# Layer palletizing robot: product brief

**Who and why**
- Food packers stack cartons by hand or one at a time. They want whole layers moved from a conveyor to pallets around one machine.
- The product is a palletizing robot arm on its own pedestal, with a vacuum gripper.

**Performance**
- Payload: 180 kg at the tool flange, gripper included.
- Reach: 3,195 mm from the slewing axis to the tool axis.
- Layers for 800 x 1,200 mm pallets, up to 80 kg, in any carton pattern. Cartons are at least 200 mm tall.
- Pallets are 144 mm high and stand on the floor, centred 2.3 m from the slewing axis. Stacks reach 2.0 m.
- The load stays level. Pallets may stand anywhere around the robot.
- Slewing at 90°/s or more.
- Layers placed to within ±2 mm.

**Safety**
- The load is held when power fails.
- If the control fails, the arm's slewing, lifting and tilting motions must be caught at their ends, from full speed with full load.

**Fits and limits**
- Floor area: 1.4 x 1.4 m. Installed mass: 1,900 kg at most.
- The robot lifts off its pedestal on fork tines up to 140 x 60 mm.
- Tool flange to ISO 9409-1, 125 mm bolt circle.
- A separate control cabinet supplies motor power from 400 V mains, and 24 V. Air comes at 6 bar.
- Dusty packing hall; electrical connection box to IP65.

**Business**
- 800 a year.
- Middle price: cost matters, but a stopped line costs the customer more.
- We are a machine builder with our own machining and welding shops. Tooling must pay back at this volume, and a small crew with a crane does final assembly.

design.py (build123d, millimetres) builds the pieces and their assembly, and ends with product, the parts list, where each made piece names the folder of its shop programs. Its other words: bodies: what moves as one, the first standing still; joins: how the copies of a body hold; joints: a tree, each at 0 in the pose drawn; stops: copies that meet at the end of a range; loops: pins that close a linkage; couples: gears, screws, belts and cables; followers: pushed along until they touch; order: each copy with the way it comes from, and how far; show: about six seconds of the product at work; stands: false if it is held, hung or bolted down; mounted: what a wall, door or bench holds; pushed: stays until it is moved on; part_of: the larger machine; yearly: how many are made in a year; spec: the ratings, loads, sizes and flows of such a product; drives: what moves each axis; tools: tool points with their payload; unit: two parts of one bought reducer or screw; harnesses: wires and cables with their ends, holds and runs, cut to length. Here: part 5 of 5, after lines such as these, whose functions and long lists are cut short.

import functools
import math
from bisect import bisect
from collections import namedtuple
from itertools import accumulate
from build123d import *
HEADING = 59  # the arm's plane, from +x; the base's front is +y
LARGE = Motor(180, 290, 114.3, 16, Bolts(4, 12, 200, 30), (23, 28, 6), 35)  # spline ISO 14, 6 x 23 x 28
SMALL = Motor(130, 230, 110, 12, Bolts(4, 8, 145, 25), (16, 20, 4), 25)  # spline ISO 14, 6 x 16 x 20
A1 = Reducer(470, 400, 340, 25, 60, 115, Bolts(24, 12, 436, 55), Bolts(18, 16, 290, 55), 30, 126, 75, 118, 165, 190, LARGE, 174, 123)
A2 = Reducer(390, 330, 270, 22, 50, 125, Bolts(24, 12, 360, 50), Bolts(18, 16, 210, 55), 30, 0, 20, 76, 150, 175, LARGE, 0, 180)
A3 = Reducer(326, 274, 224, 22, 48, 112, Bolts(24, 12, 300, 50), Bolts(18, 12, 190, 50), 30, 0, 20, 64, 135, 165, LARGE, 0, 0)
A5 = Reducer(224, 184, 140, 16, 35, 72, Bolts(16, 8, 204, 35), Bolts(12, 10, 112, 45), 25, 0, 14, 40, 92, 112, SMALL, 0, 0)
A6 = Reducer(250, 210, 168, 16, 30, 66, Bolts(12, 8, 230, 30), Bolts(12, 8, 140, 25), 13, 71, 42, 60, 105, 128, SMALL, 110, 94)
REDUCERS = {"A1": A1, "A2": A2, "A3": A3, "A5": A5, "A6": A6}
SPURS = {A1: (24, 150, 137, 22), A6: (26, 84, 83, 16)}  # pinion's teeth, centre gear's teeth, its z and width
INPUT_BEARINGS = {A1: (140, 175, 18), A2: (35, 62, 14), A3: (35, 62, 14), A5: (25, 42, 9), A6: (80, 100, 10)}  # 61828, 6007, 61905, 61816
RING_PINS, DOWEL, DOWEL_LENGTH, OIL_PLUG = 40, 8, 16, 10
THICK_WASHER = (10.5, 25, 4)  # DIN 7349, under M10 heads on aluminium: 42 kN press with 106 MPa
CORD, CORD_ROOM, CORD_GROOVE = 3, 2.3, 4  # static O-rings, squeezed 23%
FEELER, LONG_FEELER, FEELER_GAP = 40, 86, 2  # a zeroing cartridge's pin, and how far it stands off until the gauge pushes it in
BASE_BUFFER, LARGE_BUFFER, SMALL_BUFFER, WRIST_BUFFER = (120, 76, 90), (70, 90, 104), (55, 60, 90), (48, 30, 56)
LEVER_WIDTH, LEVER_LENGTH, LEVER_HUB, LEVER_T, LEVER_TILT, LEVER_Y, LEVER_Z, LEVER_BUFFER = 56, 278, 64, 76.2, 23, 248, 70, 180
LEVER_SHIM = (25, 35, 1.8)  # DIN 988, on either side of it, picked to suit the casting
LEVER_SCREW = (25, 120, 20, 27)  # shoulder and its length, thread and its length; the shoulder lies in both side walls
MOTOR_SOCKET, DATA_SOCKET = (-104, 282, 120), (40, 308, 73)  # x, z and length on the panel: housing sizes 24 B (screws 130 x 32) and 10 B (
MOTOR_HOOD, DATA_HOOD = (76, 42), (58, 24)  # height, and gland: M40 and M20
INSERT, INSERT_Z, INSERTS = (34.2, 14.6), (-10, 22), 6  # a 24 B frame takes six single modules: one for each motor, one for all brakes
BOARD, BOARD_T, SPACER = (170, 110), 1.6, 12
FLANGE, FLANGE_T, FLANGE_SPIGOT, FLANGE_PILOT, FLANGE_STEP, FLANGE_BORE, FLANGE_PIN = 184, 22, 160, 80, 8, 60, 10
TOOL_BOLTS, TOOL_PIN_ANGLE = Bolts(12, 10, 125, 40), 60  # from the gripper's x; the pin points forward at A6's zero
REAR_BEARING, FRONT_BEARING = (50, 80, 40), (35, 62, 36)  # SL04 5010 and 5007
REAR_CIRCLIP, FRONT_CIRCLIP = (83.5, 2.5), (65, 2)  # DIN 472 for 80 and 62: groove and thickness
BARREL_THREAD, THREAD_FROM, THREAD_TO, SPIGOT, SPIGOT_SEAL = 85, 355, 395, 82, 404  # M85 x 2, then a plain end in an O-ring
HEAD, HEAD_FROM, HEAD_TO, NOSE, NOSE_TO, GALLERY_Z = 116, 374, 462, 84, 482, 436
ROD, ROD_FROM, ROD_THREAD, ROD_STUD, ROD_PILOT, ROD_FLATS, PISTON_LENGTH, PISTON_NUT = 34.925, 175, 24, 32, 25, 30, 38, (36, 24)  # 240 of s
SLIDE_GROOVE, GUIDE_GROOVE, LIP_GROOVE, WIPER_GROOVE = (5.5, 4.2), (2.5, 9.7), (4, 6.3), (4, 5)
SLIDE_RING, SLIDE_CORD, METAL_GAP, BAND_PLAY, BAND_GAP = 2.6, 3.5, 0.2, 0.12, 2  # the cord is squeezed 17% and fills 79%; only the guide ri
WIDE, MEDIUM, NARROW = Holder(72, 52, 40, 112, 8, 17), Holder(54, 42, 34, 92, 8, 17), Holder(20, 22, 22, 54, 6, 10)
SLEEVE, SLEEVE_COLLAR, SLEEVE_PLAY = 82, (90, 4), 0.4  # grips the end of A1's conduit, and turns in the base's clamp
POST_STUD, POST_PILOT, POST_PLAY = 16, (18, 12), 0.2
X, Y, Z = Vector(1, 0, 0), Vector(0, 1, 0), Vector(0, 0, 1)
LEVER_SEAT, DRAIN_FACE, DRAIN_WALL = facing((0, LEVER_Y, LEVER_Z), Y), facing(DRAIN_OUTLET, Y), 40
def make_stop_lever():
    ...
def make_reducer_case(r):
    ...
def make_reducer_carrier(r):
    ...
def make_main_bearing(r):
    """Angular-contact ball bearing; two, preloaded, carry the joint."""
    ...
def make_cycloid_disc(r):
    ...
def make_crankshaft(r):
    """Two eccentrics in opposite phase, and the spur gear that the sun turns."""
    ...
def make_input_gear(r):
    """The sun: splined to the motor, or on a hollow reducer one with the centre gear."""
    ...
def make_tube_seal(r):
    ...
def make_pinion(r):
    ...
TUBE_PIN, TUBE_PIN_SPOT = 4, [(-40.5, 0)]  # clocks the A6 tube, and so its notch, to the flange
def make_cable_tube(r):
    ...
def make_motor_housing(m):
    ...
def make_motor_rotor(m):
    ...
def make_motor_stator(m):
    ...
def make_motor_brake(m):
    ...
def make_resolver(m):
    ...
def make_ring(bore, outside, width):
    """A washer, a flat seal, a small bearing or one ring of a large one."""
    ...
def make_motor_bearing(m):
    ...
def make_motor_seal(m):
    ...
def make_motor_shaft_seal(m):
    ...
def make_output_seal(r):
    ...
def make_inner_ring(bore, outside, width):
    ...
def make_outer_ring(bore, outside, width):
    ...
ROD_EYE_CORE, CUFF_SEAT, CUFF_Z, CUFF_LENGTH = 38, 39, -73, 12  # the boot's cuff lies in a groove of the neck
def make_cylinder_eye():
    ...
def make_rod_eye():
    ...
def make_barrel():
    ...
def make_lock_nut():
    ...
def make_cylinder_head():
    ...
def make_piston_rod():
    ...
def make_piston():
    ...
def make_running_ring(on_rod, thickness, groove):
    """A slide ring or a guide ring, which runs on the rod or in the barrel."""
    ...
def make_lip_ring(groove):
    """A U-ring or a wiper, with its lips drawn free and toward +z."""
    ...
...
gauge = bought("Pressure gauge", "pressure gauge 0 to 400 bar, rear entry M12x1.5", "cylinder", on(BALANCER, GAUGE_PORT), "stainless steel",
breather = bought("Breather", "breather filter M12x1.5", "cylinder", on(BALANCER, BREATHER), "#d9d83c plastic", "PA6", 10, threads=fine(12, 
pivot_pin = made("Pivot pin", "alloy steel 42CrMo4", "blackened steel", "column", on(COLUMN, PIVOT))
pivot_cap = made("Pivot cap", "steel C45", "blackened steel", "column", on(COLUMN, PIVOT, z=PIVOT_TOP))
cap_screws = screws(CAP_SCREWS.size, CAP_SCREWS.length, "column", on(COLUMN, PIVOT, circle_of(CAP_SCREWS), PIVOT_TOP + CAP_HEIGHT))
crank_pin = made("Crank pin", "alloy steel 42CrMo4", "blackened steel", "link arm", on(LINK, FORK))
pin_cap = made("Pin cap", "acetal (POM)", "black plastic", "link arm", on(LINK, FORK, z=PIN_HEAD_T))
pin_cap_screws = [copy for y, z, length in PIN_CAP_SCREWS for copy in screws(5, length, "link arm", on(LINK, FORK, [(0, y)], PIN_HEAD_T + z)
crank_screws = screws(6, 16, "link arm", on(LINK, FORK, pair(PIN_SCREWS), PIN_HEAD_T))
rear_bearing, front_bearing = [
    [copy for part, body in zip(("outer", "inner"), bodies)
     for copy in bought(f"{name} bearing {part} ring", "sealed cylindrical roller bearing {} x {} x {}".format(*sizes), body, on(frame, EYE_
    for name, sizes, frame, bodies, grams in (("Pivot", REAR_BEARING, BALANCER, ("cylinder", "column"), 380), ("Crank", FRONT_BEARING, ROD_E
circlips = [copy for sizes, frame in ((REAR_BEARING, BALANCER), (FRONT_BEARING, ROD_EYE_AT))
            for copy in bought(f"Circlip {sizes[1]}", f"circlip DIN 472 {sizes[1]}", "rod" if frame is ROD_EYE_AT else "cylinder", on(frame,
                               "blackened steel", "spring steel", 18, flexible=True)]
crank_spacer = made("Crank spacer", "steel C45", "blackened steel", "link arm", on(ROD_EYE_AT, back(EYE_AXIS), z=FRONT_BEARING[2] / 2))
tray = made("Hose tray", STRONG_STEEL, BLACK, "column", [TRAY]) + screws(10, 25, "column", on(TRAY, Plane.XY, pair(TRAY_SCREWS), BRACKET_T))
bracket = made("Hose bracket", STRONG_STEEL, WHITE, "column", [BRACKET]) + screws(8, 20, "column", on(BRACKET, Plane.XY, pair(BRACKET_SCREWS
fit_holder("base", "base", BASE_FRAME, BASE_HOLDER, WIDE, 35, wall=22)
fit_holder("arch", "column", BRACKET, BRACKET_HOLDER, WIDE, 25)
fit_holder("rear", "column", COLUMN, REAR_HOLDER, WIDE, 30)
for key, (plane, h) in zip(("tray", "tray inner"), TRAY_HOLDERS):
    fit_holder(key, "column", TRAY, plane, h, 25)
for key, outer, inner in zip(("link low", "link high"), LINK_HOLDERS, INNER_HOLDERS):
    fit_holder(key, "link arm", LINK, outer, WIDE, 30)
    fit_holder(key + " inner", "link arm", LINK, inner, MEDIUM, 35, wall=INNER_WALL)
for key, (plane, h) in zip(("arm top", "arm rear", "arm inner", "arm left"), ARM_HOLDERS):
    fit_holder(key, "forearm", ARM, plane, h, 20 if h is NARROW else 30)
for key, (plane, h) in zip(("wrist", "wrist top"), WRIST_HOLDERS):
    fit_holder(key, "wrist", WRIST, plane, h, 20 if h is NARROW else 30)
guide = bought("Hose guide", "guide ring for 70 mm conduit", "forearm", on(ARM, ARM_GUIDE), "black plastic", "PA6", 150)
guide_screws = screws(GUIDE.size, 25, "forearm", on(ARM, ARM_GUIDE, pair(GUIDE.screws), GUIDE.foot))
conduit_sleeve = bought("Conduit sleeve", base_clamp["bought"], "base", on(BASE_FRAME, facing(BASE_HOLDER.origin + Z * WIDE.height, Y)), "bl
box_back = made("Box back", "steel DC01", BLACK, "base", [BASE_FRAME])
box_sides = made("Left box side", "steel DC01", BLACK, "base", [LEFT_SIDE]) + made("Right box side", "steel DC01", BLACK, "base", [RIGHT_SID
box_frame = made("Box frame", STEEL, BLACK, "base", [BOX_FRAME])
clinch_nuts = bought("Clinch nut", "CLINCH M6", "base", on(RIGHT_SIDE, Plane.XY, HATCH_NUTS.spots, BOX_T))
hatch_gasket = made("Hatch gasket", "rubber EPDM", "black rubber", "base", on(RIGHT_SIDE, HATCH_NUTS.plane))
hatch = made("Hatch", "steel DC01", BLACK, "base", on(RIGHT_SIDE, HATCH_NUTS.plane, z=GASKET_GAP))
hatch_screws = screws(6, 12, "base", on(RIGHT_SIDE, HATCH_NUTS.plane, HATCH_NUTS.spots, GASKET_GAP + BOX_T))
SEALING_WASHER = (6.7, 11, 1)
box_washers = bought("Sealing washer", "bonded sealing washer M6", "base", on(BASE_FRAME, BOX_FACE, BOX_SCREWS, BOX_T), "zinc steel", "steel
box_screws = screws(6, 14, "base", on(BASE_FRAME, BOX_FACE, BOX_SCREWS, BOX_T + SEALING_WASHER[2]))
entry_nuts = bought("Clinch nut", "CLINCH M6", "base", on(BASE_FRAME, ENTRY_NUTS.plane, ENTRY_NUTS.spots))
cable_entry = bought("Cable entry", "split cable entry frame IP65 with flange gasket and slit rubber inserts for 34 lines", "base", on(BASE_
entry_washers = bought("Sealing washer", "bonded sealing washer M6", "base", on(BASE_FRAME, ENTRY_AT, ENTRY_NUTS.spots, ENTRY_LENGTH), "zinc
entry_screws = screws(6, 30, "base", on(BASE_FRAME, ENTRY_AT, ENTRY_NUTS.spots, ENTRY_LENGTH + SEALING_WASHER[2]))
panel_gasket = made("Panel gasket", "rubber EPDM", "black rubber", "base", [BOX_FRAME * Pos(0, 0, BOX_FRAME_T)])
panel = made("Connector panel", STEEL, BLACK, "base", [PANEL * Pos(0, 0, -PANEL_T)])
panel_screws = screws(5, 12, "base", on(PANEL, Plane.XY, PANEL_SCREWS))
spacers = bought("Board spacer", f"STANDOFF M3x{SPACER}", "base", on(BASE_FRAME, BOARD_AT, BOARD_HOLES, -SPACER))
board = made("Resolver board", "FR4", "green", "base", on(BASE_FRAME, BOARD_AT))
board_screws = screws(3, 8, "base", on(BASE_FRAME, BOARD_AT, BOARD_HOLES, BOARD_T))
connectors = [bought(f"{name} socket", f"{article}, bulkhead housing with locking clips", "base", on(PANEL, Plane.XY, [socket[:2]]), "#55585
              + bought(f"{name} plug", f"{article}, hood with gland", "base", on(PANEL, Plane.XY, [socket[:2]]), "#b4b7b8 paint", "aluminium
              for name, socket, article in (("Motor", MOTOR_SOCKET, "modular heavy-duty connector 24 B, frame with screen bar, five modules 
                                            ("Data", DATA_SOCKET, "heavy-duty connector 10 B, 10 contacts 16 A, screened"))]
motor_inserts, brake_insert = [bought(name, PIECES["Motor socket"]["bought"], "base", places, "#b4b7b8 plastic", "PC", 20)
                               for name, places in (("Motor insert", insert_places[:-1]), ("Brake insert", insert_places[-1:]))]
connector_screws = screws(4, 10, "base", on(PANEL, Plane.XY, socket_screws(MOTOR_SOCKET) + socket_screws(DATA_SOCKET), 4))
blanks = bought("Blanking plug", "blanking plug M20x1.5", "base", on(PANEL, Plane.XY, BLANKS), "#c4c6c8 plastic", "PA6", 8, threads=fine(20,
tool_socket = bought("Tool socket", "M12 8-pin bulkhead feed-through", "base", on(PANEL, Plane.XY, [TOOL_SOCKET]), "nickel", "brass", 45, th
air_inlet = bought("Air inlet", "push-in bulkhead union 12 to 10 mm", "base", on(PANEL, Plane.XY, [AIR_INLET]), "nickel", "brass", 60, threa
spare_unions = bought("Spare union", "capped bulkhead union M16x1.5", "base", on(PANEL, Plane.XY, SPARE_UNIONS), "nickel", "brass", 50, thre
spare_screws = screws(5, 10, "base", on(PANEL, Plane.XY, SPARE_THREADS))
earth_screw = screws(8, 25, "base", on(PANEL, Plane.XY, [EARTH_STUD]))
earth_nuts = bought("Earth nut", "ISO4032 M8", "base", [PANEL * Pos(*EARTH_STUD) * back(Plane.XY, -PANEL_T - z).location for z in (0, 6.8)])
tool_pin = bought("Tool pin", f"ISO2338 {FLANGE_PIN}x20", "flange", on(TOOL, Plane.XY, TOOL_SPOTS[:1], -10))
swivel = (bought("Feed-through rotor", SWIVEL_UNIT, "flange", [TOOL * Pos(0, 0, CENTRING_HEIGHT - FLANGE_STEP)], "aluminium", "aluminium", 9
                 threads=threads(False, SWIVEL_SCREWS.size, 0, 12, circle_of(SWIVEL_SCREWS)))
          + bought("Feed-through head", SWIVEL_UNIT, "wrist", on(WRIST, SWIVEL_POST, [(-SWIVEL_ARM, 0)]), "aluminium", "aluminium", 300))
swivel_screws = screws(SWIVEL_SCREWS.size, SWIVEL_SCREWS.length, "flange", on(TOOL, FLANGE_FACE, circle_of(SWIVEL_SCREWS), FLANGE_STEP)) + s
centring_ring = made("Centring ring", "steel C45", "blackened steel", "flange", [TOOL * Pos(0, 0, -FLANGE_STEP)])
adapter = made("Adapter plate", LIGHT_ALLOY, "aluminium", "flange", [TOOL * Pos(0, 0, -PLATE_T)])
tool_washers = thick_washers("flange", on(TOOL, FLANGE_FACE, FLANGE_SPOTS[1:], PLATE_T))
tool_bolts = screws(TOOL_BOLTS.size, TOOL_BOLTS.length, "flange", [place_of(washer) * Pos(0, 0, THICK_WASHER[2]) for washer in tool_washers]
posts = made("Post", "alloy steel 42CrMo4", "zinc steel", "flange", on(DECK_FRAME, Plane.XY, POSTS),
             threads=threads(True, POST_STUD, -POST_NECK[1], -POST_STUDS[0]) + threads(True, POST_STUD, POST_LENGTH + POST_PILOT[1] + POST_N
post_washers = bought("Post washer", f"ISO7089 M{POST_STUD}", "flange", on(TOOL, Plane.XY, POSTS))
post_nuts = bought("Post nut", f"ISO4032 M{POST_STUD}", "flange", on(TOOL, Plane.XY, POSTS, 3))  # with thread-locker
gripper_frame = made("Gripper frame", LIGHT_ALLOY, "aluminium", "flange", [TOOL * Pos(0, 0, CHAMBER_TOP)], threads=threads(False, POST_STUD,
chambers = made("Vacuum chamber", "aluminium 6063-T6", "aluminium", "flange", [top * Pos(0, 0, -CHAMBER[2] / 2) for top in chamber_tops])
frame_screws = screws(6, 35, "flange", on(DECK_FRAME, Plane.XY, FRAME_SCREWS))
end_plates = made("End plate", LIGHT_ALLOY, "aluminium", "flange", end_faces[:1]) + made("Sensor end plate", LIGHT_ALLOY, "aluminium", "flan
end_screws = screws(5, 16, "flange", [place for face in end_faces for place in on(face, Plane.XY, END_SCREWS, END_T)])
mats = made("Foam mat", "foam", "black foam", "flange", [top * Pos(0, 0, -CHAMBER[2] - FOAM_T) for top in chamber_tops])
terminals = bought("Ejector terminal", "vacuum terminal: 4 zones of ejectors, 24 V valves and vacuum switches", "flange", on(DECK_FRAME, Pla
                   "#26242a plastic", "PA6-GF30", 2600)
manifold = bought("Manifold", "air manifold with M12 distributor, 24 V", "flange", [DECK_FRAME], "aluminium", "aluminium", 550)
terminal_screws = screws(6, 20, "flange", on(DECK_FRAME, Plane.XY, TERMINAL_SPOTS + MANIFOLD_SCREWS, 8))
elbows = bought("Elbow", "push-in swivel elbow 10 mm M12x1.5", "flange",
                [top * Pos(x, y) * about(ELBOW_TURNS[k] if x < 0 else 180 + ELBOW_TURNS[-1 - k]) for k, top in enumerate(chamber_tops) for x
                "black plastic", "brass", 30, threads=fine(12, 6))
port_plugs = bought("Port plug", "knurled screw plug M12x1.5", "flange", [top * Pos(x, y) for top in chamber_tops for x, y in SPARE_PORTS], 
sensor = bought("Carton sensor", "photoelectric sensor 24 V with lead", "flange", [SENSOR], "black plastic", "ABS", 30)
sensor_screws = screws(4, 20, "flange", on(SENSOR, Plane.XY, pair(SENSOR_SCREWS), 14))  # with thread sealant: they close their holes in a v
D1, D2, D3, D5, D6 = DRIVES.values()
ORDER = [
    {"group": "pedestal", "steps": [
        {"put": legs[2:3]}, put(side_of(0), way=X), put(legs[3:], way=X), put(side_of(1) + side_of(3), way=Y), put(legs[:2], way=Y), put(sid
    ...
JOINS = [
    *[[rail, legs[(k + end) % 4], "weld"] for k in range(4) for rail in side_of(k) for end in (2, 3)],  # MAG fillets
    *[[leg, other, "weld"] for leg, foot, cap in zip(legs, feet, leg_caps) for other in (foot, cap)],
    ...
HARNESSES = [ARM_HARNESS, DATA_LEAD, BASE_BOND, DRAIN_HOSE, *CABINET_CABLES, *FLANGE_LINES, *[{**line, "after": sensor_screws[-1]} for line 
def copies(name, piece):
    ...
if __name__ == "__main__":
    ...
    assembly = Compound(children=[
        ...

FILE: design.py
        *copies("A1 input bearing", make_ring(*INPUT_BEARINGS[A1])),  # A1 input bearing
        *copies("A1 output seal", make_output_seal(A1)),  # A1 output seal
        *copies("A1 case seal", make_o_ring(A1.pilot - 5, CORD)),  # A1 case seal
        *copies("Large motor housing", make_motor_housing(LARGE)),  # Large motor housing
        *copies("Large motor rotor", make_motor_rotor(LARGE)),  # Large motor rotor
        *copies("Large motor stator", make_motor_stator(LARGE)),  # Large motor stator
        *copies("Large motor bearing", make_motor_bearing(LARGE)),  # Large motor bearing
        *copies("Large motor brake", make_motor_brake(LARGE)),  # Large motor brake
        *copies("Large motor resolver", make_resolver(LARGE)),  # Large motor resolver
        *copies("Large motor seal", make_motor_seal(LARGE)),  # Large motor seal
        *copies("Large motor shaft seal", make_motor_shaft_seal(LARGE)),  # Large motor shaft seal
        *copies("A1 pinion", make_pinion(A1)),  # A1 pinion
        *copies("Pinion washer", make_ring(6.6, 32, 3)),  # Pinion washer
        *copies("A1 cable tube", make_cable_tube(A1)),  # A1 cable tube
        *copies("A1 tube O-ring", make_o_ring(A1.bore - 5, CORD)),  # A1 tube O-ring
        *copies("A1 tube seal", make_tube_seal(A1)),  # A1 tube seal
        *copies("Dowel", make_diamond_dowel()),  # Dowel
        *copies("Oil plug", make_screw_plug(OIL_PLUG, 17, 5, 12)),  # Oil plug
        *copies("A2 reducer case", make_reducer_case(A2)),  # A2 reducer case
        *copies("A2 reducer carrier", make_reducer_carrier(A2)),  # A2 reducer carrier
        *copies("A2 input gear", make_input_gear(A2)),  # A2 input gear
        *copies("A2 crankshaft", make_crankshaft(A2)),  # A2 crankshaft
        *copies("A2 cycloid disc", make_cycloid_disc(A2)),  # A2 cycloid disc
        *copies("A2 main bearing", make_main_bearing(A2)),  # A2 main bearing
        *copies("A2 input bearing", make_ring(*INPUT_BEARINGS[A2])),  # A2 input bearing
        *copies("A2 output seal", make_output_seal(A2)),  # A2 output seal
        *copies("A2 case seal", make_o_ring(A2.pilot - 5, CORD)),  # A2 case seal
        *copies("A3 reducer case", make_reducer_case(A3)),  # A3 reducer case
        *copies("A3 reducer carrier", make_reducer_carrier(A3)),  # A3 reducer carrier
        *copies("A3 input gear", make_input_gear(A3)),  # A3 input gear
        *copies("A3 crankshaft", make_crankshaft(A3)),  # A3 crankshaft
        *copies("A3 cycloid disc", make_cycloid_disc(A3)),  # A3 cycloid disc
        *copies("A3 main bearing", make_main_bearing(A3)),  # A3 main bearing
        *copies("A3 input bearing", make_ring(*INPUT_BEARINGS[A3])),  # A3 input bearing
        *copies("A3 output seal", make_output_seal(A3)),  # A3 output seal
        *copies("A3 case seal", make_o_ring(A3.pilot - 5, CORD)),  # A3 case seal
        *copies("A5 reducer case", make_reducer_case(A5)),  # A5 reducer case
        *copies("A5 reducer carrier", make_reducer_carrier(A5)),  # A5 reducer carrier
        *copies("A5 input gear", make_input_gear(A5)),  # A5 input gear
        *copies("A5 crankshaft", make_crankshaft(A5)),  # A5 crankshaft
        *copies("A5 cycloid disc", make_cycloid_disc(A5)),  # A5 cycloid disc
        *copies("A5 main bearing", make_main_bearing(A5)),  # A5 main bearing
        *copies("A5 input bearing", make_ring(*INPUT_BEARINGS[A5])),  # A5 input bearing
        *copies("A5 output seal", make_output_seal(A5)),  # A5 output seal
        *copies("A5 case seal", make_o_ring(A5.pilot - 5, CORD)),  # A5 case seal
        *copies("Small motor housing", make_motor_housing(SMALL)),  # Small motor housing
        *copies("Small motor rotor", make_motor_rotor(SMALL)),  # Small motor rotor
        *copies("Small motor stator", make_motor_stator(SMALL)),  # Small motor stator
        *copies("Small motor bearing", make_motor_bearing(SMALL)),  # Small motor bearing
        *copies("Small motor brake", make_motor_brake(SMALL)),  # Small motor brake
        *copies("Small motor resolver", make_resolver(SMALL)),  # Small motor resolver
        *copies("Small motor seal", make_motor_seal(SMALL)),  # Small motor seal
        *copies("Small motor shaft seal", make_motor_shaft_seal(SMALL)),  # Small motor shaft seal
        *copies("A6 reducer case", make_reducer_case(A6)),  # A6 reducer case
        *copies("A6 reducer carrier", make_reducer_carrier(A6)),  # A6 reducer carrier
        *copies("A6 input gear", make_input_gear(A6)),  # A6 input gear
        *copies("A6 crankshaft", make_crankshaft(A6)),  # A6 crankshaft
        *copies("A6 cycloid disc", make_cycloid_disc(A6)),  # A6 cycloid disc
        *copies("A6 main bearing", make_main_bearing(A6)),  # A6 main bearing
        *copies("A6 input bearing", make_ring(*INPUT_BEARINGS[A6])),  # A6 input bearing
        *copies("A6 output seal", make_output_seal(A6)),  # A6 output seal
        *copies("A6 case seal", make_o_ring(A6.pilot - 5, CORD)),  # A6 case seal
        *copies("A6 pinion", make_pinion(A6)),  # A6 pinion
        *copies("A6 cable tube", make_cable_tube(A6)),  # A6 cable tube
        *copies("A6 tube O-ring", make_o_ring(A6.bore - 5, CORD)),  # A6 tube O-ring
        *copies("A6 tube seal", make_tube_seal(A6)),  # A6 tube seal

        *copies("Thick washer", make_ring(*THICK_WASHER)),  # Thick washer
        *copies("Drain union", make_nipple(OIL_PLUG, 17, 14, 36)),  # Drain union
        *copies("Drain valve", make_nipple(16, 24, 20, 22, DRAIN_WALL + 6)),  # Drain valve
        *copies("Tube pin", make_dowel(TUBE_PIN, 2 * TUBE_PIN)),  # Tube pin
        *copies("Zeroing cartridge", make_cartridge(FEELER)),  # Zeroing cartridge
        *copies("Long zeroing cartridge", make_cartridge(LONG_FEELER)),  # Long zeroing cartridge
        *copies("Stop lever", make_stop_lever()),  # Stop lever
        *copies("Lever shim", make_ring(*LEVER_SHIM)),  # Lever shim
        *copies("Lever screw", make_shoulder_screw(*LEVER_SCREW)),  # Lever screw
        *copies("Base buffer plate", make_buffer_plate(BASE_BUFFER)),  # Base buffer plate
        *copies("Base buffer pad", make_buffer_pad(BASE_BUFFER)),  # Base buffer pad
        *copies("Wrist buffer plate", make_buffer_plate(WRIST_BUFFER)),  # Wrist buffer plate
        *copies("Wrist buffer pad", make_buffer_pad(WRIST_BUFFER)),  # Wrist buffer pad
        *copies("Small buffer plate", make_buffer_plate(SMALL_BUFFER)),  # Small buffer plate
        *copies("Small buffer pad", make_buffer_pad(SMALL_BUFFER)),  # Small buffer pad
        *copies("Large buffer plate", make_buffer_plate(LARGE_BUFFER)),  # Large buffer plate
        *copies("Large buffer pad", make_buffer_pad(LARGE_BUFFER)),  # Large buffer pad
        *copies("Cylinder eye", make_cylinder_eye()),  # Cylinder eye
        *copies("Barrel", make_barrel()),  # Barrel
        *copies("Cylinder head", make_cylinder_head()),  # Cylinder head
        *copies("Head lock nut", make_lock_nut()),  # Head lock nut
        *copies("Piston rod", make_piston_rod()),  # Piston rod
        *copies("Piston", make_piston()),  # Piston
        *copies("Piston nut", make_nut(ROD_THREAD, *PISTON_NUT)),  # Piston nut
        *copies("Piston O-ring", make_o_ring(ROD_PILOT - 1, CORD)),  # Piston O-ring
        *copies("Rod eye", make_rod_eye()),  # Rod eye
        *copies("Piston seal", make_o_ring(SLIDE_O_RINGS["Piston"], SLIDE_CORD)),  # Piston seal
        *copies("Piston slide ring", make_running_ring(False, SLIDE_RING, SLIDE_GROOVE)),  # Piston slide ring
        *copies("Piston guide ring", make_running_ring(False, GUIDE_GROOVE[0], GUIDE_GROOVE)),  # Piston guide ring
        *copies("Rod seal", make_o_ring(SLIDE_O_RINGS["Rod"], SLIDE_CORD)),  # Rod seal
        *copies("Rod slide ring", make_running_ring(True, SLIDE_RING, SLIDE_GROOVE)),  # Rod slide ring
        *copies("Rod guide ring", make_running_ring(True, GUIDE_GROOVE[0], GUIDE_GROOVE)),  # Rod guide ring
        *copies("Rod U-ring", make_lip_ring(LIP_GROOVE)),  # Rod U-ring
        *copies("Rod wiper", make_lip_ring(WIPER_GROOVE)),  # Rod wiper
        *copies("Barrel seal", make_o_ring(SPIGOT - 1, CORD)),  # Barrel seal
        *copies("Rod boot", make_boot()),  # Rod boot
        *copies("Boot cuff", make_ring(CUFF_SEAT - 1, CUFF, CUFF_LENGTH)),  # Boot cuff
        *copies("Boot clip", make_boot_clip(BOOT_COLLAR)),  # Boot clip
        *copies("Cuff clip", make_boot_clip(CUFF)),  # Cuff clip
        *copies("Accumulator", make_accumulator()),  # Accumulator
        *copies("Fill valve", make_nipple(height=24)),  # Fill valve
        *copies("Bleed valve", make_nipple(tip=10, height=12)),  # Bleed valve
        *copies("Bursting disc", make_nipple(height=12)),  # Bursting disc
        *copies("Pressure gauge", make_gauge()),  # Pressure gauge
        *copies("Breather", make_nipple(height=26)),  # Breather
        *copies("Pivot pin", make_pivot_pin()),  # Pivot pin
        *copies("Pivot cap", make_pivot_cap()),  # Pivot cap
        *copies("Crank pin", make_crank_pin()),  # Crank pin
        *copies("Pin cap", make_pin_cap()),  # Pin cap
        *copies("Pivot bearing outer ring", make_outer_ring(*REAR_BEARING)),  # Pivot bearing outer ring
        *copies("Pivot bearing inner ring", make_inner_ring(*REAR_BEARING)),  # Pivot bearing inner ring
        *copies("Crank bearing outer ring", make_outer_ring(*FRONT_BEARING)),  # Crank bearing outer ring
        *copies("Crank bearing inner ring", make_inner_ring(*FRONT_BEARING)),  # Crank bearing inner ring
        *copies("Circlip 80", make_circlip(*REAR_CIRCLIP)),  # Circlip 80
        *copies("Circlip 62", make_circlip(*FRONT_CIRCLIP)),  # Circlip 62
        *copies("Crank spacer", make_crank_spacer()),  # Crank spacer
        *copies("Hose tray", make_hose_tray()),  # Hose tray
        *copies("Hose bracket", make_hose_bracket()),  # Hose bracket
        *copies("Hose holder 70 tapped", make_hose_holder(WIDE._replace(bore=SLEEVE), tapped=True)),  # Hose holder 70 tapped
        *copies("Conduit sleeve", make_conduit_sleeve()),  # Conduit sleeve
        *copies("Hose holder 70", make_hose_holder(WIDE)),  # Hose holder 70
        *copies("Hose holder 52", make_hose_holder(MEDIUM)),  # Hose holder 52
        *copies("Hose holder 52 tapped", make_hose_holder(MEDIUM, tapped=True)),  # Hose holder 52 tapped
        *copies("Hose holder 18", make_hose_holder(NARROW)),  # Hose holder 18
        *copies("Hose guide", make_hose_guide()),  # Hose guide
        *copies("Box back", make_box_back()),  # Box back
        *copies("Left box side", make_box_side(False)),  # Left box side
        *copies("Right box side", make_box_side(True)),  # Right box side
        *copies("Box frame", make_box_frame()),  # Box frame
        *copies("Clinch nut", make_clinch_nut()),  # Clinch nut
        *copies("Hatch", make_hatch()),  # Hatch
        *copies("Hatch gasket", make_gasket(*HATCH_GASKET)),  # Hatch gasket
        *copies("Sealing washer", make_ring(*SEALING_WASHER)),  # Sealing washer
        *copies("Cable entry", make_cable_entry()),  # Cable entry
        *copies("Panel gasket", make_gasket(*PANEL_GASKET)),  # Panel gasket
        *copies("Connector panel", make_connector_panel()),  # Connector panel
        *copies("Board spacer", make_ring(3, 4.2, SPACER)),  # Board spacer
        *copies("Resolver board", make_resolver_board()),  # Resolver board
        *copies("Motor socket", make_panel_socket(MOTOR_SOCKET[2], INSERTS)),  # Motor socket
        *copies("Motor insert", make_motor_insert()),  # Motor insert
        *copies("Brake insert", make_motor_insert()),  # Brake insert
        *copies("Motor plug", make_hood_plug(MOTOR_SOCKET[2], *MOTOR_HOOD)),  # Motor plug
        *copies("Data socket", make_panel_socket(DATA_SOCKET[2])),  # Data socket
        *copies("Data plug", make_hood_plug(DATA_SOCKET[2], *DATA_HOOD)),  # Data plug
        *copies("Blanking plug", make_screw_plug(20, 36, 5, 8)),  # Blanking plug
        *copies("Tool socket", make_nipple(16, 24, 18, 20, 20)),  # Tool socket
        *copies("Air inlet", make_nipple(16, 24, 22, 26, 20)),  # Air inlet
        *copies("Spare union", make_nipple(16, 24, 20, 22, 8)),  # Spare union
        *copies("Earth nut", make_nut(8, 13, 6.8)),  # Earth nut
        *copies("Tool pin", make_dowel(FLANGE_PIN, 20)),  # Tool pin
        *copies("Feed-through rotor", make_swivel_rotor()),  # Feed-through rotor
        *copies("Feed-through head", make_swivel_head()),  # Feed-through head
        *copies("Centring ring", make_centring_ring()),  # Centring ring
        *copies("Adapter plate", make_adapter_plate()),  # Adapter plate
        *copies("Post", make_post()),  # Post
        *copies("Post washer", make_ring(17, 30, 3)),  # Post washer
        *copies("Post nut", make_nut(POST_STUD, 24, 14.8)),  # Post nut
        *copies("Gripper frame", make_gripper_frame()),  # Gripper frame
        *copies("Vacuum chamber", make_vacuum_chamber()),  # Vacuum chamber
        *copies("End plate", make_end_plate(END_JIG)),  # End plate
        *copies("Sensor end plate", make_end_plate(SENSOR_END_JIG)),  # Sensor end plate
        *copies("Foam mat", make_foam_mat()),  # Foam mat
        *copies("Ejector terminal", make_ejector_terminal()),  # Ejector terminal
        *copies("Manifold", make_manifold()),  # Manifold
        *copies("Elbow", make_elbow()),  # Elbow
        *copies("Port plug", make_screw_plug(12, 28, 22, 6)),  # Port plug
        *copies("Carton sensor", make_sensor()),  # Carton sensor
        *copies("Screw M3x8", make_cap_screw(3, 8)),  # Screw M3x8
        *copies("Screw M4x10", make_cap_screw(4, 10)),  # Screw M4x10
        *copies("Screw M4x20", make_cap_screw(4, 20)),  # Screw M4x20
        *copies("Screw M5x10", make_cap_screw(5, 10)),  # Screw M5x10
        *copies("Screw M5x12", make_cap_screw(5, 12)),  # Screw M5x12
        *copies("Screw M5x16", make_cap_screw(5, 16)),  # Screw M5x16
        *copies("Screw M5x25", make_cap_screw(5, 25)),  # Screw M5x25
        *copies("Screw M5x30", make_cap_screw(5, 30)),  # Screw M5x30
        *copies("Screw M5x45", make_cap_screw(5, 45)),  # Screw M5x45
        *copies("Screw M6x12", make_cap_screw(6, 12)),  # Screw M6x12
        *copies("Screw M6x14", make_cap_screw(6, 14)),  # Screw M6x14

        *copies("Screw M6x16", make_cap_screw(6, 16)),  # Screw M6x16
        *copies("Screw M6x20", make_cap_screw(6, 20)),  # Screw M6x20
        *copies("Screw M6x30", make_cap_screw(6, 30)),  # Screw M6x30
        *copies("Screw M6x35", make_cap_screw(6, 35)),  # Screw M6x35
        *copies("Screw M6x40", make_cap_screw(6, 40)),  # Screw M6x40
        *copies("Screw M8x20", make_cap_screw(8, 20)),  # Screw M8x20
        *copies("Screw M8x25", make_cap_screw(8, 25)),  # Screw M8x25
        *copies("Screw M8x30", make_cap_screw(8, 30)),  # Screw M8x30
        *copies("Screw M8x35", make_cap_screw(8, 35)),  # Screw M8x35
        *copies("Screw M10x25", make_cap_screw(10, 25)),  # Screw M10x25
        *copies("Screw M10x40", make_cap_screw(10, 40)),  # Screw M10x40
        *copies("Screw M10x45", make_cap_screw(10, 45)),  # Screw M10x45
        *copies("Screw M12x30", make_cap_screw(12, 30)),  # Screw M12x30
        *copies("Screw M12x35", make_cap_screw(12, 35)),  # Screw M12x35
        *copies("Screw M12x50", make_cap_screw(12, 50)),  # Screw M12x50
        *copies("Screw M12x55", make_cap_screw(12, 55)),  # Screw M12x55
        *copies("Screw M16x55", make_cap_screw(16, 55)),  # Screw M16x55
    ])


def hinge(name, parent, moves, frame, way=Z, span=None):
    return {"name": name, "type": "hinge", "on": parent, "moves": moves, "at": point(frame), "axis": way_of(frame, way), **({"range": span} if span else {})}


A1_DRAWN, A6_DRAWN = HEADING - 90, TOOL_PIN_ANGLE - HEADING
pose = lambda a1, a2, a3, a6, seconds: {"move": {"A1": a1, "A2": a2, "A3": a3, "A5": -a2 - a3, "A6": a6}, "seconds": seconds}  # A5 keeps the flange facing down

product = {
    "name": "Five-axis palletizing robot, 180 kg, on a pedestal, with vacuum gripper",
    "yearly": 800,
    "pieces": PIECES,
    "bodies": BODIES,
    "joins": JOINS,
    "joints": [
        hinge("A1", "base", "column", D1.case, span=[-185 - A1_DRAWN, 185 - A1_DRAWN]),  # the lever lies on a buffer 1.5 degrees beyond each end
        hinge("A2", "column", "link arm", D2.case, span=[-50, 85]),
        hinge("A3", "link arm", "forearm", D3.case, span=[-90, 65]),
        hinge("A5", "forearm", "wrist", D5.case, span=[-120, 45]),  # the bare robot's; with this gripper the controller ends it at 25
        hinge("A6", "wrist", "flange", D6.case, span=[-350 - A6_DRAWN, 350 - A6_DRAWN]),
        hinge("stop lever", "base", "stop lever", LEVER, span=[0, 2 * LEVER_TILT]),
        *[hinge(f"{axis} rotor", CASE_BODY[axis], f"{axis} rotor", d.top) for axis, d in DRIVES.items()],
        *[hinge(f"{axis} centre gear", CASE_BODY[axis], f"{axis} centre gear", d.case) for axis, d in DRIVES.items() if d.pinion],
        hinge("counterbalance", "column", "cylinder", BALANCER, Y, [-14, 14]),
        {"name": "rod", "type": "slide", "on": "cylinder", "moves": "rod", "at": point(BALANCER, 0, 0, NOSE_TO), "axis": way_of(BALANCER), "range": [-1, 205]}],
    "stops": [{"joint": "stop lever", "at": at, "between": [stop_lever[0], pad]} for at, (pad, _) in zip((0, 2 * LEVER_TILT), a1_buffers)],
    "followers": [{"joint": "stop lever", "between": [stop_lever[0], column[0]], "pushed": True}],
    "loops": [{"between": ["rod", "link arm"], "at": point(ROD_EYE_AT), "axis": way_of(BALANCER, Y)}],
    "couples": [
        *[{"follows": f"{axis} centre gear" if d.pinion else f"{axis} rotor", "drive": axis, "ratio": RATINGS[axis].ratio * (1 if axis in ("A2", "A6") else -1),
           "between": d.reducer[2:4], "unit": True} for axis, d in DRIVES.items()],
        *[{"follows": f"{axis} rotor", "drive": f"{axis} centre gear", "ratio": -SPURS[REDUCERS[axis]][1] / SPURS[REDUCERS[axis]][0], "between": [d.pinion[0], d.reducer[2]]}
          for axis, d in DRIVES.items() if d.pinion]],
    "drives": [{"joint": axis, "by": d.motor[:2], "rated": RATINGS[axis].rated, "peak": RATINGS[axis].peak, "speed": RATINGS[axis].speed, "brake": True} for axis, d in DRIVES.items()],
    "tools": [{"on": tool_flange[0], "at": point(TOOL), "payload_kg": 180}],  # the gripper counts toward this
    "harnesses": HARNESSES,
    "order": ORDER,
    "show": [pose(0, 3, 14, 0, 0.7), pose(0, 0, 0, 0, 0.6), pose(-62, -6, 22, 152, 1.3), pose(-62, 24, 52, 152, 1.2), pose(-62, -22, 30, 152, 1),
             pose(130, 10, -28, -220, 2.2), pose(0, 0, 0, 0, 1.5)],
    "stands": False,
    "mounted": feet + anchors,
    "part_of": "palletizing cell with its concrete floor",
    "spec": {"grams": 1093000 + 425000 + 85000,
             "mates": [[tool_flange[0], "PCD 125"]],
             "flows": [{"of": "hydraulic oil", "bar": 300, "in": point(BALANCER, 0, 26, HEAD_FROM - 20), "out": point(place_of(accumulator), 0, 0, 40), "bore": 4} for accumulator in accumulators]},
}
